**Mobile robot with roller conveyor top**

**Who needs it**
- Sterile supply departments move instrument containers and washing racks between washers and packing tables. Staff push them on trolleys today.
- We need a driverless vehicle that takes loads from a station conveyor and hands them back over one end.

**Loads and stations**
- Payload 100 kg: containers 592, 470 or 300 mm wide and 285 mm long, two at a time, or one rack up to 592 mm wide and 600 mm long.
- Station rollers are 850 mm above the floor. Ours must match within 3 mm.
- Hand-over within 6 s. The vehicle stays level while half a load has crossed.
- Loads must not roll off, even without power.
- Existing charging posts have two contacts, 44 mm apart and 119 mm above the floor.

**Driving**
- 1.6 m/s; stop within 2 m at full load.
- Turn on the spot within a 1.3 m circle.
- Six hours on a charge at 170 W average, 24 V.
- Level floors with steps up to 3 mm.

**Size and mass**
- At most 850 mm wide, 1,000 mm long and 1,000 mm high.
- At most 140 kg empty.

**Surroundings and safety**
- Indoors, 10 to 40 °C. Racks drip; the top is wiped down daily.
- ISO 3691-4. People must be detected ahead and when backing, and a stop control must be in reach on both sides.
- One person can push a vehicle with a flat battery clear.
- The battery comes out without lifting the vehicle.

**Making it**
- 40 vehicles a year.
- We are a sheet-metal and vehicle-building shop. Injection moulds are ruled out at this volume, and fitters assemble with hand tools.

---

**What the brief loads onto the vehicle**

I size strength and drives at the limit, 140 + 100 = 240 kg. I check tipping at my mass budget of 110 kg, because a light vehicle tips first. Stopping at 0.8 m/s² takes 1.6² / (2 × 0.8) = 1.6 m, which leaves 0.4 m for reaction.

**Turning in a 1.3 m circle**

1. *Two driven wheels in the middle, steered by their speed difference.* The farthest corner of the top is 580 mm from the axle's centre, so it sweeps 1,160 mm. A steered front wheel with a fixed axle at the rear caster line would turn about a point 212 mm farther back. The same corner would then sweep 1,515 mm.

2. *Sprung drive wheels, rigid casters.* Six rigid contacts fail on a 3 mm step: with the front casters on it, the middle wheels hang about 1.5 mm clear. Sprung casters would let the deck sink. Holding 100 kg within 3 mm needs 981 / 3 = 327 N/mm, which is hardly a spring. So four 75 mm casters carry the deck, and each drive wheel has its own arm with 7 to 8 mm of travel each way.

3. *Arms that trail by 120 mm.* Each spring gives 4.0 N/mm × 31 mm = 124 N. Through the lever that is 124 × 204 / 120 = 211 N at the wheel, and the drive unit's weight brings it to about 255 N.
   - Starting forward at 0.8 m/s² with 47 N of rolling drag takes (192 + 47) / 2 = 120 N per wheel. That force presses the wheel down to 255 + 120 × 80 / 120 = 335 N, so the needed friction is 0.36.
   - Braking draws the chassis onto its casters.
   - The price is reversing: a start at 0.8 m/s² would need friction of 0.69, so I limit reverse starts to 0.4 m/s².

4. *One 20 mm shaft for both arms.* It passes through two blocks reamed in line after welding, which keeps the wheels parallel.

**Fitting two drives between the wheels**

5. *Motor, 16:1 planetary reducer, brake and encoder in line.* Their housings end 5 mm from the centre line on each side.
   - Speed: a 160 mm wheel at 1.6 m/s turns at 191 rpm, the motor at 3,056 rpm. Cruising takes 0.12 Nm of its 0.64 Nm.
   - Starting takes 120 N × 0.08 m = 9.6 Nm per wheel for about 2 s, against 9 rated and 18 peak. At top speed the motor gives only about 8 Nm, so the end of a full-load start is gentler.
   - Brakes alone give 2 × 0.35 × 16 / 0.08 = 140 N. With drag that is 187 / 240 = 0.78 m/s², about 1.64 m.

6. *The wheel has its own bearings.* Two 6204 bearings carry the axle, so the reducer sees torque only. The wheel's plane lies 3 mm outside the middle of the outer bearing, which takes 335 × 23 / 20 = 385 N. A sideways force of 150 N at the tyre adds 150 × 80 / 20 = 600 N, still small for a 6204, which bears about 6,500 N at rest. At 18 Nm the 14 mm stub sees about 70 MPa on the 11 mm left under its keyseat; 303 yields in shear at about 110.

**Weight low, rollers at 850 mm**

7. *A welded steel box below.* Floor and caster plates are 6 mm S235, so M6 threads get one diameter. Walls are 3 mm with weld nuts. The 13 kg battery lies over the motors.

8. *One column instead of corner posts.* Four posts would mean four joints to level and cables in the open. A 284 × 350 mm stainless column hides the cables and bolts to the deck with four M8 and two dowels. 100 kg on the last roller bends it with 981 × 0.361 = 354 Nm. At the windows for screen and hatch the section is about 160 cm³, so 2 mm sheet sees about 2 MPa.

9. *The deck overhangs the base.* Its rear edge stands 96 mm beyond the lower bumper, so it reaches a station first.

**Moving and keeping the load**

10. *Rollers, not a belt.* Water from racks falls between them into a formed tray with a plugged drain; a belt would hold it under the load. At 75 mm pitch a 285 mm container that stands on the deck rests on at least three rollers.

11. *Two sections of five rollers,* so two containers move separately. Each has a 2 Nm gearmotor with a toothed belt to the middle roller; round belts link the rest. The push is up to 2 / 0.015 = 133 N, against about 49 N to roll 100 kg at a drag of 0.05. The surface runs at 125 rpm × π × 30 mm = 0.196 m/s.

12. *30 × 1.5 mm stainless tubes on fixed 10 mm axles.* If one roller took all 981 N over 300 mm, the tube would see 490 × (314 − 75) / 912 = 128 MPa, against a yield of about 210 for 304.

13. *A blade closes the open end.* It rises 30 mm, to 23 mm above the rollers. A solenoid would need power to hold it. A crank stops at dead centre, and four guides take the load's push. Conveyor brakes also hold up to 160 N per section.

14. *Guide strips leave 606 mm* for a 592 mm container and open by 17 mm per side at the entry.

**Seeing people, stopping, service**

15. Laser scanners look forward and rearward at 183 mm above the floor. A contact strip sits in the upper front bumper, and a stop button in each flank of the tub.

16. Motor leads run forward to the arm's pivot, where they hardly move. Deck cables pass through the column and unplug at one connector.

17. The brakes hold without power, so with a flat battery nobody could push the vehicle until an outside supply was brought. A 24 V pack of 1.5 Ah is therefore taped inside the service hatch. Through the brake release selector it feeds the two 6 W brakes for 36 / 12 = 3 hours. It can't be recharged and is replaced after use.

**Making 40 a year**

- Chassis: laser-cut and folded steel, located by tabs in slots, welded and powder coated.
- Column, deck frame, rails: stainless 304, because they are wiped down.
- Covers and tub: vacuum-formed ABS or acrylic. One-sided moulds suit the volume; they ask for draft and routed openings. The base differs front and rear, so one side cover can't serve both bays, and without its own cover a bay of live modules would stand open. The two are mirror images from two moulds, each held by four magnets.
- Arms, housings and hubs: aluminium, milled or turned. Polyurethane treads are moulded on, keyed by grooves and blind holes.
- Rollers: sawn tube, with turned heads welded in and turned caps bonded in.
- Lower bumper: routed polyethylene. Upper bumper: extruded EPDM on an aluminium carrier.
- Pads, bosses and button cups: printed ABS.
- Bought: motors, reducers, casters, bearings, belts, battery, scanners, screen, controllers.

**Assembly and service**

1. Weld, ream and coat the chassis; fit casters and pivot shaft.
2. Build each drive unit on its arm, push it on the shaft, add the spring.
3. Fit bumper, lights, wheel guards, electrical modules, charging contacts, front band, scanner and camera.
4. Bolt on the upper plate, then shoulder and column.
5. Build the deck on a bench, bolt it to the column, plug it in and fit the service hatch.
6. Slide in the battery, then fit rear scanner and covers.

To remove the battery: take off the rear cover, rear scanner and retainer, unplug, and pull it straight out.

**Check against the brief**

- Payload 100 kg: to be tested. Rollers, column and drives pass the sums; the bolted joints between deck, column and base are not worked out.
- Load sizes: met; 606 mm between guides for 592, 721 mm from front plate to blade for 600.
- Roller height 850 mm: nominal met. The 3 mm is to be measured, as the vehicle has no height adjuster; the tolerances from casters to rollers have to be added up before release.
- Hand-over in 6 s: about 4.6 s for 800 mm of travel and the blade; to be tested.
- Level at half load: missed at a low station, otherwise to be tested. With the centre of gravity over the axle, (1,079 − 510) × 0.192 = 109 Nm holds the vehicle level, against 87 Nm for half the load on the last roller. If the station stands slightly lower, the full 100 kg can rest on that roller alone, which makes 175 Nm and rocks the vehicle. So does a push above about 120 N on the front rail or 85 N on a side rail. All four casters must stand 60 mm farther out, lengthways and sideways: 569 × 0.252 = 143 Nm then holds against 981 × 0.118 = 116 Nm, and the pushes rise to about 159 and 123 N, at the cost of a larger base. Whether a person leaning on the empty vehicle can tip it must be tested. Floor, bumper ring, lights and covers have to be worked out anew round the casters. The model that follows has neither this larger base nor the flank strips named below, and both hold up its release.
- Load kept without power: met with the blade up, where its guides take 100 × 0.8 = 80 N when the vehicle starts forward or stops while reversing. With it down, the conveyor brakes hold the load through the round belts, whose grip has to be worked out.
- Charging contacts: pitch and height met, 44 and 119 mm. Reach isn't shown: their faces lie 45 mm inside the lower bumper and 141 mm inside the deck's rear edge, so the buyer must say how far the posts' contacts stand out. They must move rearward with the larger base, or its bumper may hold them off the posts.
- 1.6 m/s: met by the sums. Stop within 2 m: 1.6 m plus reaction, to be tested. A 100 kg load 400 mm long against the front plate lifts the rear casters at an estimated 1 m/s², little above the 0.8 of a stop. A single 285 mm container with all 100 kg would lift them in a normal stop. With the casters moved, 143 + 981 × 0.013 = 156 Nm holds them down against about 0.8 × (110 × 0.4 + 100 × 0.95) = 111 Nm, both heights being estimates.
- Turning circle: met, 1,160 mm.
- Six hours: 170 × 6 = 1,020 Wh of 1,200 Wh; to be tested.
- 3 mm steps: to be tested. Clearance under the lights is 12 mm.
- Size: met, 732 × 871 × 901 mm against 850 × 1,000 × 1,000, and still met at about 762 mm wide with the flank strips.
- Mass: 110 kg budgeted; to be weighed.
- Wiping and 40 °C: to be tested, above all disinfectant on ABS and acrylic.
- ISO 3691-4: to be assessed. Ahead and behind are scanned, but the flanks are not, and the lower bumper is rigid. The safety controller must therefore cap turning at 0.5 rad/s, which is 0.5 × 0.58 = 0.29 m/s at the farthest corner. Contact strips must also run along both flanks, on tub and lower bumper, and stop a turn. Their give has to be worked out against the stopping distance, which may lower the cap; the vehicle becomes about 762 mm wide.
- Stop controls on both sides: met, 646 mm above the floor; ISO 13850 asks for 600 to 1,700.
- Flat battery: push to be tested. The pack in the service hatch releases the brakes, and so does an outside 24 V supply at the service socket. Rolling takes 47 N at 240 kg; the drag of the back-driven gears and motors has to be added, and the total must stay below the push that rocks the vehicle.
- Battery removal: met.
- Hand tools: enough for the screws; sleeves, bushes and bearings also need a hand press.

design.py (build123d, millimetres) builds the pieces and their assembly, and ends with product, the parts list, where each made piece names the folder of its shop programs. Its other words: bodies: what moves as one, the first standing still; joins: how the copies of a body hold; joints: a tree, each at 0 in the pose drawn; stops: copies that meet at the end of a range; loops: pins that close a linkage; couples: gears, screws, belts and cables; rolls: how it runs on the floor; springs: their two ends; cables: drawn only; order: each copy with the way it comes from, and how far; show: about six seconds of the product at work; along: threaded on before the wire is fixed; carries: the load of its use; yearly: how many are made in a year; spec: the ratings, loads, sizes and flows of such a product; drives: what moves each axis; tools: tool points with their payload. Part 1 of 4:

FILE: design.py
"""Driverless transporter with a roller conveyor top. The front (screen side) is -y; the origin lies under the drive axle."""

import functools
import math

from build123d import *


SIDES = (-1, 1)  # left and right, or front and rear
CLEAR = {3: 3.4, 4: 4.5, 5: 5.5, 6: 6.6, 8: 9, 10: 11}  # ISO 273 clearance holes
WELD_NUT = {4: (7, 3.5), 5: (9, 4.2), 6: (10, 5)}  # DIN 928: across flats, height
LEAD = 0.5  # lead-in chamfer
FAR = 500  # reach of a cut that goes through everything

# Base covers. A plan row: height, nose, front corner x and y, flank, rear corner x and y, tail
HULL = [(60, 304, 222, 256, 256, 222, 255, 302), (250, 298, 211, 248, 242, 209, 257, 298), (500, 278, 185, 226, 203, 184, 252, 287)]
HULL_CORNER = 10
WALL = 3
SEAM, SWING_SEAM = 1, 3  # the wider one lets the side cover swing out past the front cover
SKIRT_Z, BAND_TOP, SEAM_Z, SEAM_REAR_Z = 66.5, 114, 402, 434
FRONT_SEAM_Y, REAR_SEAM_Y = -170, 233
SLOT_Z, SLOT_TOP, SLOT_END_Y = 162, 204, -206
LINER_T, LINER_EAR_X = 6, 168
WINDOW_W, WINDOW_H, WINDOW_R, WINDOW_Z = 66, 55, 8, 254
PANE_Y, PANE_T = -294.5, 4
CROWN_Z, CROWN_R, CROWN_EDGE = 488, 1800, 6
WING_X, WING_TOP, FLAP_Y = 186, 374, 250
PANEL_Y, PANEL_X, PANEL_Z, PANEL_TOP = 268, 136, 104, 396  # sunk panel of the rear cover
FLANK_SCREW_Y, FLANK_SCREW_UP = -180, 10  # in each flank of the front cover, above the band
FLANK_LUG_W, FLANK_LUG_H, FLANK_LUG_T = 16, 36, 10
REAR_POSTS = [(s * 124, z) for s in SIDES for z in (170, 370)]
FRONT_POSTS = [(s * 194, -199) for s in SIDES]
FRONT_POST, REAR_POST, SIDE_POST, STUD, KEEPER_D, KEEPER_T = 50, 60, 50, 8, 14, 5
NOSE_POSTS = [(s * 124, 380) for s in SIDES]
SIDE_POSTS = {"front": (-150, 378), "rear": (188, 378), "lower": (-150, 205), "heel": (188, 166)}
PAD_D, PAD_RIM, PAD_MOUTH, MAGNET_D, MAGNET_T = 22, 4, 18, 12, 3
RIB_Y, RIB_SCREWS = -228, [(s * 70, -243) for s in SIDES]
BOSS_D, BOSS_X, BOSS_Y = 18, 160, 110
COLUMN_GAP, SEAL_T, SEAL_H = 2, 3, 8  # round the column, and the foam that closes it

# Bumper ring and lights. A plan: nose, corner x and y, flank
BUMPER_OUT, BUMPER_IN = (322, 246, 270, 285), (298, 207, 253, 240)
BUMPER_H, BUMPER_CORNER, BUMPER_EDGE = 32, 16, 8
CORNER_SCREW = (226, 256)
BUMPER_SCREWS = [(s * x, y) for s in SIDES for x, y in ((30, 306), CORNER_SCREW, (255, 92))]
SILL_OUT, SILL_IN, SILL_Y, SILL_T = 252, 241, 165, 3
SILL_R = 950
SILL_SCREWS = (-120, -40, 40, 120)
LIGHT_L, LIGHT_W, LIGHT_H, LIGHT_SCREWS = 130, 18, 14, 118
LIGHTS = [(148, 289, -15), (252, 183, -78)]  # x, y and heading of the two lights in one quarter
STRIP_L, STRIP_W, BOARD_T, STRIP_DEPTH, POCKET_DEPTH = 104, 12, 1.6, 3, 9
LEAD_SLOT, LEAD_X = 6, 44
CLIP_BORE, CLIP_W, CLIP_T, CLIP_REACH, CLIP_TURN = 3.2, 10, 0.8, 11, 42  # P-clip under each corner screw
CLIP_D, CLIP_TONGUE = CLIP_BORE + 2 * CLIP_T, 2 * CLIP_T
CLIP_RUNS = (-20, 8)  # the lead runs straight this far before and after its clip

# Chassis
FLOOR_Z, PLATE_T, SHEET_T = 28, 6, 3
FLOOR_TOP = FLOOR_Z + PLATE_T
FLOOR_PLAN = (316, 240, 266, 278)
WHEEL_NOTCHES = [(145, 50), (172, 76)]  # x and half length: for the arm and for the wheel
TAB_W, TAB_PLAY, FLOOR_SLOT = 20, 0.2, 4  # tabs and slots locate the sheets of each weldment; in the floor they lie against the inner edge
BULKHEAD_TAB_Y, WALL_TAB_X, PLATE_TAB_X, TRAY_TAB_X = 112, 100, 95, 55
BULKHEAD_X, BULKHEAD_Y, BULKHEAD_TOP = 140, 205, 432
BAY_X = BULKHEAD_X + SHEET_T
BULKHEAD_LIP, BULKHEAD_RETURN = 176, 112
MOTOR_NOTCH_Y, MOTOR_NOTCH_TOP = 42, 128
BAY_WINDOW = (-92, 92, 372, 416)
LOW_WINDOW_Y, LOW_WINDOW_Z, LOW_WINDOW_D = 165, 132, 32
CROSS_Y, CROSS_TOP, REAR_WALL_TOP = 136, 426, 150
CROSS_WINDOWS = [(-122, -84, 150, 390), (84, 122, 150, 390), (-60, 60, 48, 88)]
CASTER_X, CASTER_Y, CASTER_H, CASTER_HOLE = 155, 212, 100, 128
CASTER_D, CASTER_TRAIL, CASTER_TOP, CASTER_BOLTS, CASTER_TOP_T = 75, 20, 80, 60, 4
CASTER_DECK = CASTER_H + PLATE_T
CASTER_PLATE_X, CASTER_PLATE_Y, CASTER_PLATE_CORNER = 202, 256, 12
UPPER_T, UPPER_X = 8, 176
UPPER_TOP = BULKHEAD_TOP + UPPER_T
UPPER_BOLTS = [(s * BOSS_X, y) for s in SIDES for y in (-170, -50, 50, 170)]
BATTERY_W, BATTERY_L, BATTERY_H, BATTERY_Z, TRAY_LIP = 170, 264, 210, 133, 20
BATTERY_TOP, BATTERY_Y = BATTERY_Z + BATTERY_H, BATTERY_L / 2 - CROSS_Y + 1
TRAY_X, HANDLE_Z, BATTERY_PLUG_Y = BATTERY_W / 2 + 1 + SHEET_T, 70, 76
RETAINER_W, RETAINER_TONGUE, RETAINER_LAP, RETAINER_SET, RETAINER_SCREWS = 170, 100, 18, 5, [(s * 124, 322) for s in SIDES]

# Drive units. Sizes along the axle count from the middle of the vehicle
WHEEL_D, WHEEL_W, TRACK, TREAD = 160, 40, 400, 10
AXLE_Z = WHEEL_D / 2
WHEEL_X = (TRACK - WHEEL_W) / 2
PIVOT_Y, SPRING_Y, BUFFER_Y, WHEEL_TRAVEL = -120, 84, 66, 8  # the arms trail, so that braking draws the chassis down
ARM_X, ARM_T, ARM_BOSS, ARM_EYE, ARM_TAIL, ARM_TAIL_Y = 147, 20, 90, 44, 14, 98
ARM_OUT = ARM_X + ARM_T
SHAFT_D, SLEEVE_D, SLEEVE_SEAT, SLEEVE_L, SLEEVE_PRESS = 20, 30, 28, 64, 0.06
BUSH_D, BUSH_L, BUSH_FLANGE, THRUST_T, ARM_FLOAT = 23, 15, 1, 3, 0.5
SHAFT_END = ARM_X + SLEEVE_L + BUSH_FLANGE + ARM_FLOAT
JOURNAL_D = SHAFT_D - 0.07  # the bushes close as they and their sleeve are pressed in
PIVOT_BLOCK_T, PIVOT_BLOCK_BACK, PIVOT_BLOCK_H = 12, 22, 62
PILOT_D, REDUCER_D, REDUCER_L, REDUCER_PCD, RATIO = 40, 60, 58, 52, 16
MOTOR_D, MOTOR_L, MOTOR_PCD, MOTOR_SHAFT = 72, 52, 62, 8
BRAKE_D, BRAKE_L, BRAKE_PCD = 52, 20, 44
ENCODER_D, ENCODER_L, ENCODER_PCD = 36, 12, 28
MOTOR_X = ARM_X - REDUCER_L
BRAKE_X = MOTOR_X - MOTOR_L
ENCODER_X = BRAKE_X - BRAKE_L
HOUSING_FLANGE, HOUSING_FLANGE_T, HOUSING_PCD, HOUSING_D, HOUSING_L, HOUSING_SEAT = 88, 8, 74, 58, 41, 3
AXLE_D, BEARING_D, BEARING_W, SPACER_L, SPACER_D = 20, 47, 14, 6, 26  # 6204
BEARING_X = [ARM_OUT + HOUSING_SEAT + k * (BEARING_W + SPACER_L) for k in (0, 1)]
CIRCLIP_D, CIRCLIP_T, CIRCLIP_SLOT = 49.5, 1.75, 1.85  # DIN 472 for a bore of 47
HUB_RECESS, HUB_WEB, HUB_BOSS, HUB_L = 124, 30, 44, 50
RIM_D, RIM_GROOVES, RIM_GROOVE_W, RIM_GROOVE_D, RIM_PEGS, PEG_D, PEG_L = WHEEL_D - 2 * TREAD, (8, 32), 6, 134, 12, 8, 4
STUB_D, STUB_X, AXLE_COLLAR_X, AXLE_END = 14, 126, 156, 229
STUB_KEY, WHEEL_KEY = (5, 20, 141), (6, 14, 219)  # DIN 6885: width, length, middle
SPRING_D, SPRING_WIRE, SPRING_L, SPRING_FREE, SPRING_COILS = 24, 2.5, 53, 84, 10
SEAT_D, SEAT_T, SEAT_SPIGOT, SEAT_L = 25, 2, 18, 17
SPRING_X, SPRING_Z = ARM_X + ARM_T / 2, AXLE_Z + ARM_TAIL / 2 + SEAT_T
SHELF_Z, SHELF_W, SHELF_L = SPRING_Z + SPRING_L + SEAT_T, 32, 30
FLOOR_LEADS, FLOOR_LEAD_D = [(212, -130), (212, 130), (0, -168)], 20
BUFFER_D, BUFFER_LOW, BUFFER_HIGH, BUFFER_STUD = 15, 27, 10, 6
GUARD_T, GUARD_X, GUARD_TOP, GUARD_Y, GUARD_FOOT, GUARD_SLOPE = 1.5, 240, 174, 50, 72, 56
GUARD_SCREWS, GUARD_NOTCH = [(s * 30, 188) for s in SIDES], (22, 110)

# Electrical modules: width, height, depth, plugs on each of two edges, and whether these are the upper and lower edge
MODULES = {
    "Computer": (105, 153, 58, 7, False), "Safety controller": (68, 76, 62, 5, True), "Network switch": (42, 84, 56, 3, True), "Radio": (50, 72, 48, 2, True),
    "Converter": (55, 80, 60, 2, True), "Fuse block": (68, 76, 56, 5, True), "Light driver": (40, 76, 52, 3, True),
    "Wheel drive": (120, 75, 30, 5, True), "Contactor": (40, 50, 52, 2, True), "Isolator": (60, 60, 34, 2, True),
    "Gyro": (44, 36, 20, 1, True), "Sounder": (50, 44, 24, 1, True), "Magnet sensor": (70, 24, 14, 1, True),
    "Conveyor controller": (90, 64, 26, 2, False), "Deck module": (90, 64, 40, 4, False), "Deck connector": (72, 30, 30, 5, True)}
PLUG, PLUG_L, PLUG_PITCH, EAR, EAR_T = 10, 8, 13, 12, 2
COMPUTER_AT, WHEEL_DRIVE_AT, ISOLATOR_AT, CONTACTORS_AT = (122, 232), (-45, 232), (130, 310), [(86, 200), (156, 200)]
RAIL_Z, RAIL_Y, RAIL_SCREWS = 310, (-150, 45), (-125, 25)
TOP_HAT_W, TOP_HAT_BACK, TOP_HAT_H = 35, 27, 7.5  # EN 60715 top-hat rail
ON_RAIL = {"Safety controller": (-1, -114), "Network switch": (-1, -48), "Radio": (-1, 10), "Converter": (1, -108), "Fuse block": (1, -42), "Light driver": (1, 16)}
POWER_BOARD, POWER_HOLES, POWER_AT, POWER_POST = (116, 56), (106, 46), (-30, 230), 12
POWER_SOCKETS = [(-30, 17)] + [(12 * (k - 3.5), -17) for k in range(8)]  # the inlet and eight fused outlets
SCANNER_Y, SCAN_Z, SCANNER_W, SCANNER_H, HOOD_D, HOOD_H = -216, 183, 102, 152, 94, 62
SCANNER_Z = SCAN_Z - 36
MOUNT_T, MOUNT_POST, MOUNT_W, MOUNT_Z = 4, 20, 150, (205, 305)
POST_SPIGOT = 5  # of the welded posts
MOUNT_Y = -CROSS_Y - SHEET_T - MOUNT_POST
MOUNT_POSTS, SCANNER_SCREWS = [(-65, 217), (65, 217), (65, 293), (-65, 293)], [(s * 36, z) for s in SIDES for z in (230, 280)]
REAR_SCANNER_W, REAR_SCANNER_H, REAR_HOOD_D, REAR_HOOD_H, REAR_SCANNER_Z = 80, 95, 72, 40, SCAN_Z - 20
REAR_MOUNT_POST, REAR_MOUNT_POSTS, REAR_SCANNER_SCREWS = 30, [(s * 124, z) for s in SIDES for z in (212, 248)], [(s * 26, z) for s in SIDES for z in (216, 244)]
REAR_MOUNT_Y = BULKHEAD_Y + REAR_MOUNT_POST
CAMERA_Y, CAMERA_TOP, CAMERA_TILT, CAMERA_DROP = -236, 396, 15, 32
CAMERA, CAMERA_BOLTS, CAMERA_SCREWS = (90, 25, 25), 45, [(s * 20, 412) for s in SIDES]
GYRO_AT, MAGNET_SENSOR_AT, SOUNDER_AT = (0, 178), (0, -215), (0, -185)
CHARGE_W, CHARGE_H, CHARGE_Y, CHARGE_PITCH, CHARGE_Z = 110, 26, (238, 272), 44, 119
CHARGE_SCREWS, CHARGE_SINK = [(s * 47, 247) for s in SIDES], 6
CONTACT_D, CONTACT_T, CONTACT_L, THIN_NUT, LUG_T, LUG_L = 24, 5, 46, 4, 1, 22

# Column
COLUMN_X, COLUMN_FRONT, COLUMN_REAR, COLUMN_TOP, COLUMN_T, COLUMN_SEAM = 142, -166, 184, 700, 2, 22
FACE_Y, FACE_SQUARE, FACE_DOWEL, CABLE_HOLE = -5, 220, 70, 60
FACE_BOLTS = [(a * FACE_SQUARE / 2, FACE_Y + b * FACE_SQUARE / 2) for a in SIDES for b in SIDES]
FACE_DOWELS = [(s * FACE_DOWEL, FACE_Y + s * FACE_SQUARE / 2) for s in SIDES]
FLANGE_T, FACE_WINDOW, FLANGE_SLOTS = 8, (250, 176), [(-156, -134), (126, 170)]
SCREEN_Z, BEZEL_W, BEZEL_H, BEZEL_T, GLASS_W, GLASS_H = 580, 186, 136, 5, 144, 100
SCREEN_W, SCREEN_H, SCREEN_BACK, GASKET_T, GASKET_FREE = 170, 120, -136, 2, 3
SCREEN_SCREWS = [(72, SCREEN_Z + s * 40) for s in SIDES]
COLUMN_SCREWS = [(y, 524) for y in (-119, -54)]
HATCH_W, HATCH_H, HATCH_SCREWS = 220, 140, [(a * 98, SCREEN_Z + b * 50) for a in SIDES for b in SIDES]
PACK, PACK_Z = (142, 40, 20), 600  # width, height and depth of the pack that releases the brakes
CONTROLS, CONTROL_Z, CONTROL_DEPTH = {"Key switch": -63, "Reset button": -21, "Brake release": 21, "Service socket": 63}, 545, 36

# Tub: half width, front and rear, each at the floor and at the knuckle
TUB_Z, KNUCKLE_Z, RIM_Z = 677, 800, 860
TUB_X, TUB_FRONT, TUB_REAR, TUB_LEAN = (329, 352), (-400, -424), (404, 412), 3
TUB_EDGE, TUB_BLEND = 12, 6  # radii
TUB_GAP, TUB_END_GAP = 4, 9  # round the column, its bezel and its hatch, so that the tub can be lowered to reach the conveyor drives
BELLY_Z, BELLY_R, BELLY_STEP, THRESHOLD_Z = 610, 373, 0.3, 836
BUTTON_Z, BUTTON_D, BUTTON_HOLE = 646, 30, 22.3  # IEC 60947-5-1 mounting hole
CUP_D, CUP_L, CUP_DEPTH = 45, 69, 12  # a fingertip fits on each side of the button
TUB_FEET, TUB_HOLE, TUB_NOSE, TUB_POST_D = [(a * 300, b * 290) for a in SIDES for b in SIDES], 12, 8, 18
TUB_NOSE_L, TUB_WASHER_T = WALL + 0.5, 1.5  # the nose stands clear of the thickest formed floor
TUB_SCREW = (-374, 835)
STRIP_Z, STRIP_H, STRIP_T, STRIP_X, CAP_T = 836, 28, 27, 358, 8
CARRIER_SCREWS, CARRIER_HOLE, CARRIER_T, SUNK_D, CHAMBER_BACK = [-300, -150, 0, 150, 300], 8, 6, 9.2, 9
EDGE_T, EDGE_H, EDGE_X, EDGE_LEAD_X, EDGE_LEAD_D = 6, 12, 342, 335, 5  # contact strip in the bumper

# Deck
DECK_X, DECK_FRONT, DECK_REAR, DECK_LOW, DECK_TOP = 323, -381, 418, 735, 898
DECK_OUT = DECK_X + SHEET_T
RAIL_T, RAIL_TOP, RAIL_KNEE, RAIL_LOW, RAIL_X, RAIL_FRONT = 1.5, 901, 888, 854, 357.5, -431
RAIL_SCREWS_Y, RAIL_SCREW_Z = (-349, 71, 391), 865
GUIDE_W, GUIDE_T, GUIDE_Z, GUIDE_TIP, GUIDE_TAPER = 20, 8, 872, 335, 110
GUIDE_SCREWS = (-260, -110, 110, 220)
FRONT_PLATE_Z, FRONT_LIP_TOP, FRONT_TAB_Z = 810, 848, 878
BEAM_H, BEAM_W, BEAM_WEB = 100, 45, 87
BEAM_TOP = COLUMN_TOP + BEAM_H
BEAM_TAB_Z, BELT_NOTCH_X, BELT_NOTCH_W = 765, 298, 20
BEAM_HOLES, BEAM_HOLE_D, ACCESS_D = (-270, -205, 205, 270), 50, 20
SIDE_WINDOWS = [(*y, DECK_LOW + 18, BEAM_TOP - 5) for y in ((-350, -220), (-70, 60), (330, 385))]
DRIP_T, DRIP_X, DRIP_Y, DRIP_LIP, DRIP_DRAFT = 2, 305, (-374, 392), 15, 15
COLLAR_H, COLLAR_FOOT, DRAIN_AT, DRAIN_D, DRAIN_HOLE, DRAIN_Z = 12, 10, (250, -340), 12, 16, TUB_Z - 2
DRIP_SCREWS = [(a * 250, FACE_Y + b * FACE_SQUARE / 2) for a in SIDES for b in SIDES]
ROLLER_TOP, ROLLER_D, ROLLER_WALL, ROLLER_PITCH, ROLLER_COUNT, ROLLER_END = 850, 30, 1.5, 75, 10, 320
ROLLER_Z = ROLLER_TOP - ROLLER_D / 2
ROLLER_Y = [370 - k * ROLLER_PITCH for k in range(ROLLER_COUNT)]
DRIVEN = (2, 7)  # the middle roller of each section
HEAD_L, CAP_L, SPIGOT_L = 92, 12, 15
TUBE_L = 2 * ROLLER_END - HEAD_L - CAP_L
GROOVES_X, GROOVE_D, GROOVE_R, CORD_D = (245, 277), 19, 3, 5
ROD_D, SMALL_BEARING_D, SMALL_BEARING_W, SMALL_BEARING_IN = 10, 22, 6, 3  # 6900
ROLLER_FLOAT = 0.5  # at each end, for the error of sawn lengths
BELT_TEETH, BELT_PITCH, BELT_W, BELT_BACK, BELT_CENTRES = 20, 5, 9, 1.7, 75  # HTD 250-5M-09
PULLEY_D, TOOTH_W, TOOTH_DEPTH = 30.7, 3.4, 2.2  # HTD 5M
GEARMOTOR_Z = ROLLER_Z - BELT_CENTRES
GEARMOTOR_D, GEARMOTOR_L, GEARMOTOR_PCD, GEARMOTOR_PILOT, GEARMOTOR_SHAFT = 42, 120, 35, 25, 8
GEARMOTOR_BRAKE_L = 30
MOTOR_POST, MOTOR_POSTS = 25, [(a * 34, b * 14) for a in SIDES for b in SIDES]
BARRIERS_Y, BARRIER_Z = (332, 32, -312), 858
REFLECTOR_D, REFLECTOR_T = 18, 3
STOP_Y, STOP_Z, STOP_LIFT, STOP_TUBE, STOP_TUBE_WALL = 315, 735, 30, 30, 1.5  # load stop
STOP_PLATE_W, STOP_PLATE_LOW, STOP_GUIDE_X, STOP_GUIDE_Z = 150, 708, 55, (748, 788)
STOP_GUIDE_D, STOP_COLLAR_D, STOP_COLLAR_T, STOP_SPACER_L, STOP_PLAY = 9, 18, 4.5, 18.6, 0.4
BLADE_W, BLADE_T, BLADE_LOW, BLADE_TOP = 160, 6, 699, 843
BLADE_Y = STOP_Y + PLATE_T + STOP_SPACER_L + STOP_PLAY / 2
CRANK_T, CRANK_BOSS, CRANK_EYE, CRANK_FACE, CRANK_PIN = 15, 22, 13, 24, 8.5
DECK_MODULE_X, DECK_MODULE_Z, CONNECTOR_Z, TUB_POST, RAIL_POST = 66, 750, 732, 20, 30


# Features that many pieces share. Those that return nothing work on the piece that is being built.
def across(axis, at):
    """The sketch plane across an axis: X takes (y, z), Y takes (x, z), Z takes (x, y)."""
    return {"X": Plane.YZ.offset(at), "Y": Plane.XZ.offset(-at), "Z": Plane.XY.offset(at)}[axis]


def push(sketch, axis, start, end, mode=Mode.ADD):
    """Extrudes a flat sketch along an axis."""
    way = Vector(*(float(axis == name) for name in "XYZ"))
    extrude(across(axis, start) * sketch, amount=end - start, dir=way, mode=mode)


def box_of(u0, u1, v0, v1, radius=0):
    with BuildSketch() as sketch:
        with Locations(((u0 + u1) / 2, (v0 + v1) / 2)):
            if radius:
                RectangleRounded(abs(u1 - u0), abs(v1 - v0), radius)
            else:
                Rectangle(abs(u1 - u0), abs(v1 - v0))
    return sketch.sketch


def circles(points, d):
    with BuildSketch() as sketch:
        with Locations(*points):
            Circle(d / 2)
    return sketch.sketch


def polygon_of(points, radius=0):
    with BuildSketch() as sketch:
        with BuildLine():
            Polyline(*points, close=True)
        make_face()
        if radius:
            fillet(sketch.vertices(), radius)
    return sketch.sketch


def holes(axis, points, d, start, end):
    push(circles(points, d), axis, start, end, Mode.SUBTRACT)


def tabs(middles, start, end, play=0):
    """The outline of a row of tabs or, with play, of their slots."""
    with BuildSketch() as sketch:
        with Locations(*((u, (start + end) / 2) for u in middles)):
            Rectangle(TAB_W + 2 * play, abs(end - start) + 2 * play)
    return sketch.sketch


def upright_tabs(middles, start, end, play=0):
    return Rot(0, 0, -90) * tabs([-v for v in middles], start, end, play)


def pair(at):
    return [s * at for s in SIDES]


def oblong(length, width):
    """Lies along the sketch's second axis."""
    with BuildSketch() as sketch:
        SlotOverall(length, width, rotation=90)
    return sketch.sketch


def ring_of(count, pcd, first=45):
    return [(pcd / 2 * math.cos(a), pcd / 2 * math.sin(a)) for a in (math.radians(first + 360 * k / count) for k in range(count))]


def turned(*points, mode=Mode.ADD):
    """Revolves a half section of (diameter, z) points about Z."""
    revolve(Plane.XZ * polygon_of([(d / 2, z) for d, z in points]), Axis.Z, mode=mode)


def sleeve(bore, d, start, end, mode=Mode.ADD):
    turned((bore, start), (d, start), (d, end), (bore, end), mode=mode)


def folded(path, t):
    """The section of a bent sheet: t thick on the left of the path, with an inside radius of t at each corner."""
    path = [Vector(*p) for p in path]
    ways = [(b - a).normalized() for a, b in zip(path, path[1:])]
    lefts = [Vector(-w.Y, w.X) for w in ways]
    other = [p + (a + b) * (t / (1 + a.dot(b))) for p, a, b in zip(path, lefts[:1] + lefts, lefts + lefts[-1:])]
    with BuildSketch() as sketch:
        add(polygon_of(path + other[::-1]))
        for near, far, a, b in zip(path[1:], other[1:], ways, ways[1:]):
            outer, inner = (near, far) if a.cross(b).Z > 0 else (far, near)
            fillet(sketch.vertices().sort_by_distance(outer)[0], 2 * t)
            fillet(sketch.vertices().sort_by_distance(inner)[0], t)
    return sketch.sketch


def flatted(d, flat):
    """The section of a shaft, or of its bore, with one flat on +x."""
    with BuildSketch() as sketch:
        Circle(d / 2)
        add(box_of(d / 2 - flat, d, -d, d), mode=Mode.SUBTRACT)
    return sketch.sketch


def outline_of(nose, front_x, front_y, flank, rear_x=None, rear_y=None, tail=None, inset=0, corner=0):
    """The outline of the base: four arcs that meet in corners."""
    rear_x, rear_y, tail = rear_x or front_x, rear_y or front_y, tail or nose
    with BuildSketch() as sketch:
        with BuildLine():
            ThreePointArc((-front_x, -front_y), (0, -nose), (front_x, -front_y))
            ThreePointArc((front_x, -front_y), (flank, 0), (rear_x, rear_y))
            ThreePointArc((rear_x, rear_y), (0, tail), (-rear_x, rear_y))
            ThreePointArc((-rear_x, rear_y), (-flank, 0), (-front_x, -front_y))
        make_face()
        if inset:
            offset(amount=-inset, kind=Kind.INTERSECTION)
        if corner:
            fillet(sketch.vertices(), corner - inset)
    return sketch.sketch


# The skin. Covers are cut from these bodies, and share the vehicle's origin.
@functools.cache
def hull(inset=0):
    with BuildPart() as body:
        for z, *row in HULL:
            with BuildSketch(Plane.XY.offset(z)):
                add(outline_of(*row, inset=inset, corner=HULL_CORNER))
        loft()
    return body.part


def hull_outline(z0, z1):
    """The inside of the covers where it is narrowest between two heights, as a flat sketch."""
    cut = section(hull(WALL + 0.05), Plane.XY.offset(max(z0, z1)), mode=Mode.PRIVATE)
    return Pos(0, 0, -max(z0, z1)) * cut


def under_shoulder(drop=0):
    """Side view of all that lies under the shoulder's lower edge."""
    with BuildSketch() as sketch:
        with BuildLine():
            rise = TangentArc((FRONT_SEAM_Y, SEAM_Z - drop), (REAR_SEAM_Y, SEAM_REAR_Z - drop), tangent=(1, 0))
            Polyline(rise @ 1, (FAR, SEAM_REAR_Z - drop), (FAR, 0), (-FAR, 0), (-FAR, SEAM_Z - drop), rise @ 0)
        make_face()
    return sketch.sketch


def crown(inset=0):
    with BuildPart() as body:
        with BuildSketch(Plane.YZ):
            with Locations((0, CROWN_Z - CROWN_R)):
                Circle(CROWN_R - inset)
            add(box_of(0, FAR, SEAM_Z - 40, FAR), mode=Mode.INTERSECT)
        revolve(axis=Axis.Z)
    return body.part


@functools.cache
def shoulder_body(inset=0):
    with BuildPart() as body:
        add(hull(inset))
        add(crown(inset), mode=Mode.INTERSECT)
        fillet(body.faces().sort_by(Axis.Z)[-1].outer_wire().edges(), CROWN_EDGE - inset)
    return body.part


def column_outline(gap=0):
    return box_of(-COLUMN_X - gap, COLUMN_X + gap, COLUMN_FRONT - gap, COLUMN_REAR + gap, 2 * COLUMN_T + gap)


def column_opening():
    return column_outline(COLUMN_GAP)


def make_shoulder():
    with BuildPart() as shoulder:
        add(shoulder_body())
        add(shoulder_body(WALL), mode=Mode.SUBTRACT)
        push(under_shoulder(), "X", -FAR, FAR, Mode.SUBTRACT)
        push(column_opening(), "Z", SEAM_Z, FAR, Mode.SUBTRACT)
    return shoulder.part


def make_column_seal():
    """Closed-cell foam, stuck round the column and drawn free; the shoulder squeezes it by a third."""
    with BuildPart() as seal:
        push(column_outline(SEAL_T), "Z", UPPER_TOP, CROWN_Z)
        add(crown(0.5), mode=Mode.INTERSECT)
        add(crown(0.5 + SEAL_H), mode=Mode.SUBTRACT)
        push(column_outline(), "Z", UPPER_TOP, CROWN_Z, Mode.SUBTRACT)
    return seal.part


def make_shoulder_boss():
    with BuildPart() as boss:
        push(circles([(0, 0)], BOSS_D), "Z", 0, CROWN_Z - UPPER_TOP)
        add(Pos(-math.hypot(BOSS_X, BOSS_Y), 0, -UPPER_TOP) * crown(WALL + 0.05), mode=Mode.INTERSECT)
        holes("Z", [(0, 0)], 5, 0, 12)  # for a heat-set insert M4
    return boss.part


def cover_blank(y0, y1, z0, z1, x0=-FAR):
    """A stretch of the hull's wall."""
    with BuildPart() as blank:
        add(hull())
        push(box_of(y0, y1, z0, z1), "X", x0, FAR, Mode.INTERSECT)
        add(hull(WALL), mode=Mode.SUBTRACT)
    return blank.part


def make_front_band():
    with BuildPart() as band:
        add(cover_blank(-FAR, FRONT_SEAM_Y, SKIRT_Z, BAND_TOP))
    return band.part


def make_band_rib():
    with BuildPart() as rib:
        push(hull_outline(CASTER_DECK, CASTER_DECK + LINER_T), "Z", 0, LINER_T)
        push(box_of(-FAR, FAR, RIB_Y, FAR), "Z", 0, LINER_T, Mode.SUBTRACT)
        holes("Z", RIB_SCREWS, 6.6, 0, LINER_T)
        holes("Z", CASTER_SCREWS, 8, 0, LINER_T)
    return rib.part


def flank_place(side):
    """On the outside of the seam between band and front cover; z points out, y up."""
    point, normal = max(hull().find_intersection_points(Axis((0, FLANK_SCREW_Y, BAND_TOP), (1, 0, 0))), key=lambda hit: side * hit[0].X)
    return Plane(point, Vector(0, 0, 1).cross(normal), normal).location


def make_flank_lug():
    """Bonded inside the band; the front cover is screwed to its upper half."""
    with BuildPart() as lug:
        push(box_of(-FLANK_LUG_W / 2, FLANK_LUG_W / 2, -FLANK_LUG_H / 2, FLANK_LUG_H / 2, 4), "Z", -FLANK_LUG_T, 0)
        holes("Z", [(0, FLANK_SCREW_UP)], 5, -FLANK_LUG_T, 0)  # for a heat-set insert M4
    return lug.part


def window_outline(play=0):
    return box_of(-WINDOW_W / 2 + play, WINDOW_W / 2 - play, -WINDOW_H / 2 + play, WINDOW_H / 2 - play, WINDOW_R - play)


def make_front_cover():
    with BuildPart() as cover:
        add(cover_blank(-FAR, FRONT_SEAM_Y, BAND_TOP + SEAM / 2, SEAM_Z - SEAM / 2))
        push(box_of(-FAR, SLOT_END_Y, SLOT_Z, SLOT_TOP), "X", -FAR, FAR, Mode.SUBTRACT)
        push(Pos(0, WINDOW_Z) * window_outline(), "Y", -FAR, 0, Mode.SUBTRACT)
        with Locations(*(flank_place(s) * Pos(0, FLANK_SCREW_UP, 0) for s in SIDES)):
            Hole(CLEAR[4] / 2, 2 * WALL)
    return cover.part


def make_window_pane():
    with BuildPart() as pane:
        push(window_outline(0.1), "Z", 0, PANE_T)
    return pane.part


def slot_liner(z, ears):
    with BuildPart() as liner:
        push(hull_outline(z, z + LINER_T), "Z", 0, LINER_T)
        with BuildSketch():
            add(box_of(-FAR, FAR, FRONT_SEAM_Y - 4 if ears else SLOT_END_Y - 2, FAR))
            add(box_of(-LINER_EAR_X, LINER_EAR_X, SLOT_END_Y - 2, FAR))
            add(box_of(-SCANNER_W / 2 - 3, SCANNER_W / 2 + 3, SCANNER_Y - SCANNER_W / 2 - 4, 0, 40 if ears else 14))
        extrude(amount=LINER_T, mode=Mode.SUBTRACT)
        if ears:
            holes("Z", FRONT_POSTS, 6.6, 0, LINER_T)
    return liner.part


def make_lower_liner():
    return slot_liner(SLOT_Z - LINER_T, True)


def make_upper_liner():
    return slot_liner(SLOT_TOP, False)


def make_side_cover():
    """The right one."""
    with BuildPart() as cover:
        add(cover_blank(FRONT_SEAM_Y + SWING_SEAM, FLAP_Y, SKIRT_Z, SEAM_REAR_Z, 0))
        push(under_shoulder(SEAM), "X", 0, FAR, Mode.INTERSECT)
        # What stays above the rear cover's wing is the flap by which the cover is pulled off.
        push(box_of(REAR_SEAM_Y - SEAM, FAR, 0, WING_TOP + SEAM), "X", 0, FAR, Mode.SUBTRACT)
    return cover.part


def make_left_side_cover():
    with BuildPart() as cover:
        add(make_side_cover())
        mirror(about=Plane.YZ, mode=Mode.REPLACE)
    return cover.part


def cover_pad(which, side=1):
    y, z = SIDE_POSTS[which]
    with BuildPart() as pad:
        push(circles([(0, 0)], PAD_D), "X", -PAD_RIM, FAR)
        add(Pos(-BAY_X - SIDE_POST - KEEPER_T, -y, -z) * hull(WALL + 0.05), mode=Mode.INTERSECT)
        # A tapered rim goes over the keeper, so that the cover can't slide but can swing off; glued in place on the vehicle.
        revolve(polygon_of([(0, 0), (0, KEEPER_D / 2 + 0.4), (-PAD_RIM, PAD_MOUTH / 2), (-PAD_RIM, 0)]), Axis.X, mode=Mode.SUBTRACT)
        holes("X", [(0, 0)], MAGNET_D + 0.2, 0, MAGNET_T)
        if side < 0:
            mirror(about=Plane.YZ, mode=Mode.REPLACE)
    return pad.part


def make_front_pad():
    return cover_pad("front")


def make_rear_pad():
    return cover_pad("rear")


def make_lower_pad():
    return cover_pad("lower")


def make_heel_pad():
    return cover_pad("heel")


def make_left_front_pad():
    return cover_pad("front", -1)


def make_left_rear_pad():
    return cover_pad("rear", -1)


def make_left_lower_pad():
    return cover_pad("lower", -1)


def make_left_heel_pad():
    return cover_pad("heel", -1)


def nose_pad(side):
    """Backs the front cover's upper edge."""
    x, z = NOSE_POSTS[side > 0]
    with BuildPart() as pad:
        push(circles([(0, 0)], PAD_D), "Y", -FAR, 0)
        add(Pos(-x, BULKHEAD_Y + SIDE_POST + KEEPER_T, -z) * hull(WALL + 0.05), mode=Mode.INTERSECT)
        holes("Y", [(0, 0)], MAGNET_D + 0.2, -MAGNET_T, 0)
    return pad.part


def make_left_nose_pad():
    return nose_pad(-1)


def make_right_nose_pad():
    return nose_pad(1)


@functools.cache
def rear_body(inset=0):
    with BuildPart() as sunk:
        for depth in (-inset, 50):
            grow = (depth + 2 * inset) * math.tan(math.radians(30))
            with BuildSketch(across("Y", PANEL_Y + depth)):
                add(box_of(-PANEL_X - grow, PANEL_X + grow, PANEL_Z - grow, PANEL_TOP + grow, 14 + grow))
        loft(ruled=True)
    with BuildPart() as body:
        add(hull(inset))
        add(sunk.part, mode=Mode.SUBTRACT)
        fillet(body.edges(Select.NEW).filter_by(lambda edge: edge.center().Y > PANEL_Y + 1), 8 - inset)
    return body.part


def charge_window():
    return box_of(-CHARGE_W / 2 - 4, CHARGE_W / 2 + 4, CASTER_DECK - 1, CASTER_DECK + CHARGE_H + 3, 5)


def scanner_window():
    return box_of(-REAR_SCANNER_W / 2 - 2, REAR_SCANNER_W / 2 + 2, REAR_SCANNER_Z - 2, REAR_SCANNER_Z + REAR_SCANNER_H + 2, 5)


def rear_outline():
    """The rear cover seen from behind: its wings stop short of the shoulder."""
    with BuildSketch() as sketch:
        add(box_of(-FAR, FAR, 0, FAR))
        for s in SIDES:
            add(box_of(s * WING_X, s * 2 * FAR, WING_TOP, 2 * FAR, 10), mode=Mode.SUBTRACT)
    return sketch.sketch


def make_rear_cover():
    with BuildPart() as cover:
        add(rear_body())
        push(box_of(REAR_SEAM_Y, FAR, SKIRT_Z, SEAM_REAR_Z - SEAM), "X", -FAR, FAR, Mode.INTERSECT)
        add(rear_body(WALL), mode=Mode.SUBTRACT)
        push(rear_outline(), "Y", 0, FAR, Mode.INTERSECT)
        push(charge_window(), "Y", 0, FAR, Mode.SUBTRACT)
        push(scanner_window(), "Y", 0, FAR, Mode.SUBTRACT)
        holes("Y", REAR_POSTS, 6.6, 0, FAR)
    return cover.part


def make_bumper_half():
    with BuildPart() as bumper:
        push(outline_of(*BUMPER_OUT, corner=BUMPER_CORNER), "Z", 0, BUMPER_H)
        fillet(bumper.edges().group_by(Axis.Z)[-1], BUMPER_EDGE)
        push(outline_of(*BUMPER_IN, corner=BUMPER_CORNER), "Z", 0, BUMPER_H, Mode.SUBTRACT)
        push(box_of(-FAR, FAR, -FAR, SEAM), "Z", 0, BUMPER_H, Mode.SUBTRACT)
        holes("Z", CASTERS, CASTER_HOLE, 0, BUMPER_H)  # room for the casters to swivel
        holes("Z", BUMPER_SCREWS, 3.6, 0, 20)
        holes("Z", [(s * x, y) for s in SIDES for x, y in sill_screws() if y > 0], 2.2, BUMPER_H - 12, BUMPER_H)
    return bumper.part


def sill_screws():
    r = SILL_R - (SILL_OUT - SILL_IN) / 2
    return [(SILL_OUT - SILL_R + math.sqrt(r * r - y * y), y) for y in SILL_SCREWS]


def make_cover_sill():
    with BuildPart() as sill:
        with BuildSketch():
            with Locations((SILL_OUT - SILL_R, 0)):
                Circle(SILL_R)
                Circle(SILL_R - SILL_OUT + SILL_IN, mode=Mode.SUBTRACT)
            add(box_of(0, FAR, -SILL_Y, SILL_Y), mode=Mode.INTERSECT)
        extrude(amount=SILL_T)
        holes("Z", sill_screws(), 3.2, 0, SILL_T)
    return sill.part


def light_seat():
    return box_of(-STRIP_L / 2 - 1, STRIP_L / 2 + 1, -STRIP_W / 2 - 0.2, STRIP_W / 2 + 0.2, 2.5)


def light_pocket():
    return box_of(2 - STRIP_L / 2, STRIP_L / 2 - 2, 0.5 - STRIP_W / 2, STRIP_W / 2 - 0.5, 2.5)


def make_light_diffuser():
    with BuildPart() as diffuser:
        push(box_of(-LIGHT_L / 2, LIGHT_L / 2, -LIGHT_W / 2, LIGHT_W / 2, 4), "Z", -LIGHT_H, 0)
        push(light_seat(), "Z", -STRIP_DEPTH, 0, Mode.SUBTRACT)
        push(light_pocket(), "Z", -POCKET_DEPTH, 0, Mode.SUBTRACT)
        for s in SIDES:
            push(box_of(s * LEAD_X - LEAD_SLOT / 2, s * LEAD_X + LEAD_SLOT / 2, -LIGHT_W, 0), "Z", -POCKET_DEPTH, 0, Mode.SUBTRACT)  # for a lead
        holes("Z", [(s * LIGHT_SCREWS / 2, 0) for s in SIDES], CLEAR[3], -LIGHT_H, 0)
    return diffuser.part


def make_lead_clip():
    with BuildPart() as clip:
        push(box_of(-CLIP_REACH, CLIP_W / 2, -CLIP_W / 2, CLIP_W / 2), "Z", 0, CLIP_TONGUE)
        push(circles([(-CLIP_REACH, CLIP_D / 2)], CLIP_D), "Y", -CLIP_W / 2, CLIP_W / 2)
        holes("Y", [(-CLIP_REACH, CLIP_D / 2)], CLIP_BORE, -CLIP_W / 2, CLIP_W / 2)
        holes("Z", [(0, 0)], CLEAR[5], 0, CLIP_TONGUE)
    return clip.part


def make_light_board():
    with BuildPart() as board:
        push(box_of(-STRIP_L / 2, STRIP_L / 2, -STRIP_W / 2, STRIP_W / 2, 2), "Z", 0, BOARD_T)
    return board.part


def tub_at(sizes, z):
    """Where a wall of the tub stands at a height above the floor, on the slope that it has above its knuckle."""
    return sizes[1] + math.copysign(1, sizes[1]) * (z - KNUCKLE_Z) * math.tan(math.radians(TUB_LEAN))


def tub_belly(inset):
    with BuildPart() as belly:
        low, high = BELLY_Z - 10, BELLY_Z + 2 * BELLY_R + 10
        push(polygon_of([(s * (tub_at(TUB_X, z) - inset - BELLY_STEP), z) for s, z in ((-1, low), (1, low), (1, high), (-1, high))]), "Y", -FAR, FAR)
        push(circles([(0, BELLY_Z + BELLY_R)], 2 * (BELLY_R - inset)), "X", -FAR, FAR, Mode.INTERSECT)
        fillet(belly.edges().filter_by(GeomType.ELLIPSE), TUB_EDGE - inset)
        split(bisect_by=Plane.XY.offset(KNUCKLE_Z + 10), keep=Keep.BOTTOM)
    return belly.part


def tub_basin(inset, top):
    def core(low, high):
        left, right = ([(sizes[0], TUB_Z), (sizes[1], KNUCKLE_Z), (tub_at(sizes, top + 30), top + 30)] for sizes in (low, high))
        return offset(polygon_of(right + left[::-1]), -TUB_EDGE, mode=Mode.PRIVATE)
    side, front = core(TUB_FRONT, TUB_REAR), core([-x for x in TUB_X], TUB_X)
    with BuildPart() as basin:
        push(side, "X", -FAR, FAR)
        push(front, "Y", -FAR, FAR, Mode.INTERSECT)
        offset(amount=TUB_EDGE - inset)
        split(bisect_by=Plane.XY.offset(top), keep=Keep.BOTTOM)
    return basin.part


def tub_body(inset=0, top=RIM_Z):
    basin, belly = tub_basin(inset, top), tub_belly(inset)
    with BuildPart() as body:
        add(basin)
        add(belly)
        fillet(body.edges(Select.NEW), TUB_BLEND + inset)
    return body.part


def tub_opening():
    return box_of(-COLUMN_X - TUB_GAP, COLUMN_X + TUB_GAP, COLUMN_FRONT - TUB_END_GAP, COLUMN_REAR + TUB_END_GAP, 10)


def threshold():
    return box_of(-DECK_OUT - 1, DECK_OUT + 1, DECK_REAR - 40, FAR)


def cup_outline(grow=0):
    return oblong(CUP_L + 2 * grow, CUP_D + 2 * grow)


def cup_place(side):
    """On the inside of the wall; z points out."""
    return Rot(0, 0, 90 - 90 * side) * Pos(tub_at(TUB_X, BUTTON_Z) - WALL - BELLY_STEP, 0, BUTTON_Z) * Rot(0, 90 + TUB_LEAN, 0)


def make_tub():
    with BuildPart() as tub:
        add(tub_body())
        with BuildSketch(across("Y", tub_at(TUB_REAR, RIM_Z))) as lip:  # of the threshold
            add(box_of(-DECK_OUT - 1 - WALL, DECK_OUT + 1 + WALL, THRESHOLD_Z - WALL, RIM_Z))
            fillet(lip.vertices().sort_by(Axis.Y)[:2], WALL)
        extrude(amount=WALL)
        add(tub_body(WALL, RIM_Z + 10), mode=Mode.SUBTRACT)
        push(tub_opening(), "Z", BELLY_Z - 1, TUB_Z, Mode.SUBTRACT)
        push(threshold(), "Z", THRESHOLD_Z, RIM_Z, Mode.SUBTRACT)
        for s in SIDES:
            extrude(cup_place(s) * cup_outline(), amount=2 * WALL, both=True, mode=Mode.SUBTRACT)
        holes("X", [TUB_SCREW], CLEAR[5], -FAR, FAR)
        holes("Y", [(x, STRIP_Z) for x in (*CARRIER_SCREWS, EDGE_LEAD_X)], CARRIER_HOLE, -FAR, 0)
        holes("Z", TUB_FEET, TUB_HOLE, TUB_Z, TUB_Z + WALL)
        holes("Z", [DRAIN_AT], DRAIN_HOLE, TUB_Z, TUB_Z + WALL)
    return tub.part


def make_button_cup():
    """Sinks the stop button into the tub's side; z = 0 is the inside of the wall."""
    with BuildPart() as cup:
        push(cup_outline(-0.3), "Z", -CUP_DEPTH, WALL)
        loft([across("Z", z) * cup_outline(grow) for z, grow in ((-7, -0.3), (-2, 2.5), (0, 2.5))], ruled=True)  # flange
        push(cup_outline(-2.3), "Z", WALL - CUP_DEPTH, WALL, Mode.SUBTRACT)
        holes("Z", [(0, 0)], BUTTON_HOLE, -CUP_DEPTH, 0)
    return cup.part


def strip_section():
    """The upper bumper: u runs out from the tub's wall."""
    with BuildSketch() as sketch:
        add(box_of(0, STRIP_T, -STRIP_H / 2, STRIP_H / 2))
        fillet(sketch.vertices().group_by(Axis.X)[-1], 5)
    return sketch.sketch


def carrier_section(play=0):
    return polygon_of([(0, -6 - play), (3 - play, -6 - play), (3 - play, -10 - play), (CARRIER_T + play, -10 - play), (CARRIER_T + play, 10 + play),
                       (3 - play, 10 + play), (3 - play, 6 + play), (0, 6 + play)])


def strip_chamber(play=0):
    return box_of(CHAMBER_BACK + play, STRIP_T - 3 - play, -STRIP_H / 2 + 3 + play, STRIP_H / 2 - 3 - play, 2)


def make_bumper_strip():
    with BuildPart() as strip:
        with BuildSketch(across("X", -STRIP_X)):
            add(strip_section())
            add(carrier_section(), mode=Mode.SUBTRACT)
            add(strip_chamber(), mode=Mode.SUBTRACT)
        extrude(amount=2 * STRIP_X)
        holes("Y", [(-EDGE_LEAD_X, 0)], EDGE_LEAD_D, 0, STRIP_T / 2)
    return strip.part


def make_contact_strip():
    """Stuck to the back of the bumper's chamber; the rubber's nose folds in and closes it."""
    with BuildPart() as strip:
        push(box_of(CHAMBER_BACK, CHAMBER_BACK + EDGE_T, -EDGE_H / 2, EDGE_H / 2, 1), "X", -EDGE_X, EDGE_X)
    return strip.part


def make_bumper_carrier():
    with BuildPart() as carrier:
        push(carrier_section(), "X", -STRIP_X + 2, STRIP_X - 2)
        with Locations(*(facing("+Y", x, CARRIER_T, 0) for x in CARRIER_SCREWS)):
            CounterSinkHole(CLEAR[4] / 2, SUNK_D / 2, counter_sink_angle=90)
        holes("Y", [(-EDGE_LEAD_X, 0)], CARRIER_HOLE, 0, CARRIER_T)
    return carrier.part


def make_bumper_cap():
    """Closes the strip; x = 0 is the strip's end."""
    with BuildPart() as cap:
        push(strip_section(), "X", 0, CAP_T)
        chamfer(cap.edges().group_by(Axis.X)[-1].filter_by(lambda e: e.center().Y > 1), 3)
        push(strip_chamber(0.1), "X", -14, 0)  # plug
    return cap.part


def rail_path(inner, outer):
    """The outside of a rail's section, from its lower edge to its inner edge; u runs outward."""
    return [(outer, RAIL_LOW), (outer, RAIL_KNEE), (inner, RAIL_TOP)]


def mitre_plan(side):
    """Plan of the room that a side rail (1 or -1) or the front rail (0) takes."""
    def corner(s, k):
        return (s * (DECK_X + k * (RAIL_X - DECK_X)), DECK_FRONT + k * (RAIL_FRONT - DECK_FRONT))
    if side:
        return polygon_of([corner(side, -1), corner(side, 2), (corner(side, 2)[0], FAR), (corner(side, -1)[0], FAR)])
    return polygon_of([corner(-1, -1), corner(-1, 2), corner(1, 2), corner(1, -1)])


def mitred_rail(path, axis, start, end, side):
    """The inside of the sheet is mitred and its ends are cut square, which leaves a groove for the weld."""
    with BuildPart() as blank:
        push(folded(path, RAIL_T), axis, start, end)
        push(mitre_plan(side), "Z", RAIL_LOW, RAIL_TOP + 1, Mode.INTERSECT)
    return blank.faces().filter_by(lambda face: face.normal_at().dot(face.center() - (0, 0, DECK_LOW)) < 0).sort_by(SortBy.AREA)[-3:]

def side_rail(side):
    inside = mitred_rail(rail_path(DECK_X, RAIL_X), "Y", RAIL_FRONT, DECK_REAR, 1)
    with BuildPart() as rail:
        thicken(inside, amount=-RAIL_T)
        holes("X", [(y, RAIL_SCREW_Z) for y in RAIL_SCREWS_Y], CLEAR[4], RAIL_X - RAIL_T, RAIL_X)
        if side < 0:
            mirror(about=Plane.YZ, mode=Mode.REPLACE)
    return rail.part


def make_left_rail():
    return side_rail(-1)


def make_right_rail():
    return side_rail(1)


def make_front_rail():
    inside = mitred_rail(rail_path(DECK_FRONT, RAIL_FRONT)[::-1], "X", -RAIL_X, RAIL_X, 0)
    with BuildPart() as rail:
        thicken(inside, amount=-RAIL_T)
    return rail.part


def make_rail_end():
    with BuildPart() as end:
        with BuildSketch(across("Y", RAIL_T / 2)) as sketch:
            add(polygon_of([(DECK_OUT + 0.5, RAIL_LOW), (RAIL_X - 1, RAIL_LOW), (RAIL_X - 1, RAIL_KNEE - 1), (DECK_OUT + 0.5, RAIL_TOP - 2.3)]))
            add(folded(rail_path(DECK_X, RAIL_X), RAIL_T), mode=Mode.SUBTRACT)
        extrude(amount=RAIL_T)
    return end.part


# Column
def column_casing(front):
    """Two equal halves, each one side, one end and a short return; the front one takes the screen, the rear one the hatch."""
    middle = (COLUMN_FRONT + COLUMN_REAR) / 2
    half, seam = COLUMN_REAR - middle, COLUMN_X - COLUMN_SEAM
    turn = 1 if front else -1
    path = [(-seam, half), (-COLUMN_X, half), (-COLUMN_X, -half), (seam, -half)]
    with BuildPart() as casing:
        push(folded([(turn * x, middle + turn * y) for x, y in path], COLUMN_T), "Z", UPPER_TOP + FLANGE_T, COLUMN_TOP - FLANGE_T)
        holes("X", COLUMN_SCREWS, CLEAR[4], -FAR, FAR)
        push(box_of(-SCREEN_W / 2 - 1, SCREEN_W / 2 + 1, SCREEN_Z - SCREEN_H / 2 - 1, SCREEN_Z + SCREEN_H / 2 + 1, 3), "Y", -turn * FAR, 0, Mode.SUBTRACT)
        if not front:
            holes("Y", HATCH_SCREWS, CLEAR[4], 0, FAR)
    return casing.part


def make_front_casing():
    return column_casing(True)


def make_rear_casing():
    return column_casing(False)


def make_service_hatch():
    """Carries the controls; behind it lie the screen's screws and the deck's plugs."""
    with BuildPart() as hatch:
        push(box_of(-HATCH_W / 2, HATCH_W / 2, SCREEN_Z - HATCH_H / 2, SCREEN_Z + HATCH_H / 2, 8), "Y", 0, COLUMN_T)
        holes("Y", HATCH_SCREWS, CLEAR[4], 0, COLUMN_T)
        holes("Y", [(x, CONTROL_Z) for x in CONTROLS.values()], BUTTON_HOLE, 0, COLUMN_T)
    return hatch.part


def make_release_pack():
    """Feeds the brakes when the battery is flat; z = 0 is the inside of the hatch."""
    width, height, depth = PACK
    with BuildPart() as pack:
        push(box_of(-width / 2, width / 2, -height / 2, height / 2, 4), "Z", 0, depth)
    return pack.part


def control(name):
    """A 22 mm panel device; z = 0 is the panel's face."""
    with BuildPart() as device:
        turned((0, -CONTROL_DEPTH), (21, -CONTROL_DEPTH), (21, -14), (22, -14), (22, 0), (29, 0), (29, 6), (26, 8), (0, 8))
        if name == "Key switch":
            push(box_of(-1, 1, -5, 5), "Z", 2, 8, Mode.SUBTRACT)
        if name == "Reset button":
            push(circles([(0, 0)], 21), "Z", 8, 10)
        if name == "Brake release":
            push(box_of(-3, 3, -12, 12, 2), "Z", 8, 22)
        if name == "Service socket":
            holes("Z", [(0, 0)], 16, -4, 8)
    return device.part


def make_touchscreen():
    """z = 0 is the back of the bezel."""
    depth = SCREEN_BACK - COLUMN_FRONT + GASKET_T
    with BuildPart() as screen:
        push(box_of(-BEZEL_W / 2, BEZEL_W / 2, -BEZEL_H / 2, BEZEL_H / 2, 4), "Z", 0, BEZEL_T)
        chamfer(screen.edges().group_by(Axis.Z)[-1], 2)
        push(box_of(-SCREEN_W / 2, SCREEN_W / 2, -SCREEN_H / 2, SCREEN_H / 2, 3), "Z", -depth, 0)
        push(box_of(-BEZEL_W / 2 + 6, BEZEL_W / 2 - 6, -BEZEL_H / 2 + 6, BEZEL_H / 2 - 6, 2), "Z", BEZEL_T - 1, BEZEL_T, Mode.SUBTRACT)
        holes("Z", [(s * x, z - SCREEN_Z) for s in SIDES for x, z in SCREEN_SCREWS], 4, -depth, 10 - depth)
        for x in (-20, 20):
            push(box_of(x - 8, x + 8, -47, -33), "Z", -depth - 6, -depth)  # sockets
    return screen.part


def make_screen_mask():
    with BuildPart() as mask:
        with BuildSketch():
            RectangleRounded(BEZEL_W - 12, BEZEL_H - 12, 2)
            Rectangle(GLASS_W, GLASS_H, mode=Mode.SUBTRACT)
        extrude(amount=1)
    return mask.part


def make_screen_glass():
    with BuildPart() as glass:
        push(box_of(-GLASS_W / 2, GLASS_W / 2, -GLASS_H / 2, GLASS_H / 2), "Z", 0, 1)
    return glass.part


# Electrical modules
def ear_holes(name):
    width, height, _, _, upright = MODULES[name]
    return [(s * (width + EAR) / 2, 0) if upright else (0, s * (height + EAR) / 2) for s in SIDES]


def plug_places(name):
    """The mouth of each plug and the way in which its lead leaves."""
    width, height, depth, count, upright = MODULES[name]
    row, z = [(k - (count - 1) / 2) * PLUG_PITCH for k in range(count)], depth - PLUG / 2 - 2
    if upright:
        return [((u, s * (height / 2 + PLUG_L), z), (0, s, 0)) for s in SIDES for u in row]
    return [((s * (width / 2 + PLUG_L), u, z), (s, 0, 0)) for s in SIDES for u in row]


def module(name):
    """A bought module with its keyed plugs, on a top-hat rail or on two ears; z = 0 is the wall."""
    width, height, depth, _, upright = MODULES[name]
    with BuildPart() as case:
        push(box_of(-width / 2, width / 2, -height / 2, height / 2, 2), "Z", TOP_HAT_H - 3 if name in ON_RAIL else 0, depth)
        chamfer(case.edges().group_by(Axis.Z)[-1], 1)
        if name in ON_RAIL:
            push(box_of(-TOP_HAT_W / 2, TOP_HAT_W / 2, TOP_HAT_H - 1, TOP_HAT_H), "X", -width, width, Mode.SUBTRACT)
            push(box_of(0.6 - TOP_HAT_W / 2, TOP_HAT_W / 2 - 0.6, 0, TOP_HAT_H), "X", -width, width, Mode.SUBTRACT)
        else:
            u, v = (width / 2 + EAR, min(height / 2 - 3, 16)) if upright else (20, height / 2 + EAR)
            push(box_of(-u, u, -v, v, 3), "Z", 0, EAR_T)
            holes("Z", ear_holes(name), CLEAR[4], 0, EAR_T)
        for mouth, way in plug_places(name):
            with Locations(Vector(mouth) - Vector(way) * (PLUG_L / 2)):
                Box(*(PLUG_L if w else PLUG for w in way))
        if name == "Computer":
            push(box_of(2 - width / 2, width / 2 - 2, 2 - height / 2, height / 5, 2), "Z", depth, depth + 2)  # cooling plate
        if name == "Isolator":
            push(circles([(0, 0)], 44), "Z", depth, depth + 6)
            push(box_of(-5, 5, -21, 21, 4), "Z", depth + 6, depth + 22)
    return case.part


def on_wall(side, y, z, inside=False):
    """The place of what lies flat on a bulkhead: its z leaves the wall, its y points up."""
    way = -side if inside else side
    return Plane((side * (BULKHEAD_X if inside else BAY_X), y, z), (0, way, 0), (way, 0, 0)).location


def on_beam(side, x, z=DECK_MODULE_Z):
    return Plane((x, FACE_Y + side * BEAM_WEB, z), (side, 0, 0), (0, -side, 0)).location


MODULE_PLACES = {
    "Computer": [on_wall(-1, *COMPUTER_AT)], "Isolator": [on_wall(1, *ISOLATOR_AT)], "Contactor": [on_wall(1, *at) for at in CONTACTORS_AT],
    "Wheel drive": [on_wall(s, *WHEEL_DRIVE_AT, inside=True) for s in SIDES],
    "Gyro": [Pos(*GYRO_AT, CASTER_DECK)], "Sounder": [Pos(*SOUNDER_AT, CASTER_DECK)], "Magnet sensor": [Pos(*MAGNET_SENSOR_AT, FLOOR_Z) * Rot(0, 180, 0)],
    "Conveyor controller": [on_beam(-1, s * DECK_MODULE_X) for s in SIDES], "Deck module": [on_beam(1, DECK_MODULE_X)], "Deck connector": [on_beam(1, -DECK_MODULE_X, CONNECTOR_Z)],
    **{name: [on_wall(side, y, RAIL_Z)] for name, (side, y) in ON_RAIL.items()}}
DECK_MODULES = ("Conveyor controller", "Deck module", "Deck connector")


def ear_screws(*names):
    return [place * Pos(*hole, EAR_T) for name in names for place in MODULE_PLACES[name] for hole in ear_holes(name)]


def make_top_hat_rail():
    with BuildPart() as rail:
        with BuildSketch(across("X", RAIL_Y[0])):
            add(box_of(-TOP_HAT_W / 2, TOP_HAT_W / 2, TOP_HAT_H - 1, TOP_HAT_H))
            add(box_of(-TOP_HAT_BACK / 2, TOP_HAT_BACK / 2, 0, TOP_HAT_H))
            add(box_of(1 - TOP_HAT_BACK / 2, TOP_HAT_BACK / 2 - 1, 1, TOP_HAT_H), mode=Mode.SUBTRACT)
        extrude(amount=RAIL_Y[1] - RAIL_Y[0])
        holes("Z", [(y, 0) for y in RAIL_SCREWS], CLEAR[5], 0, 1)
    return rail.part


def power_holes():
    return [(a * POWER_HOLES[0] / 2, b * POWER_HOLES[1] / 2) for a in SIDES for b in SIDES]
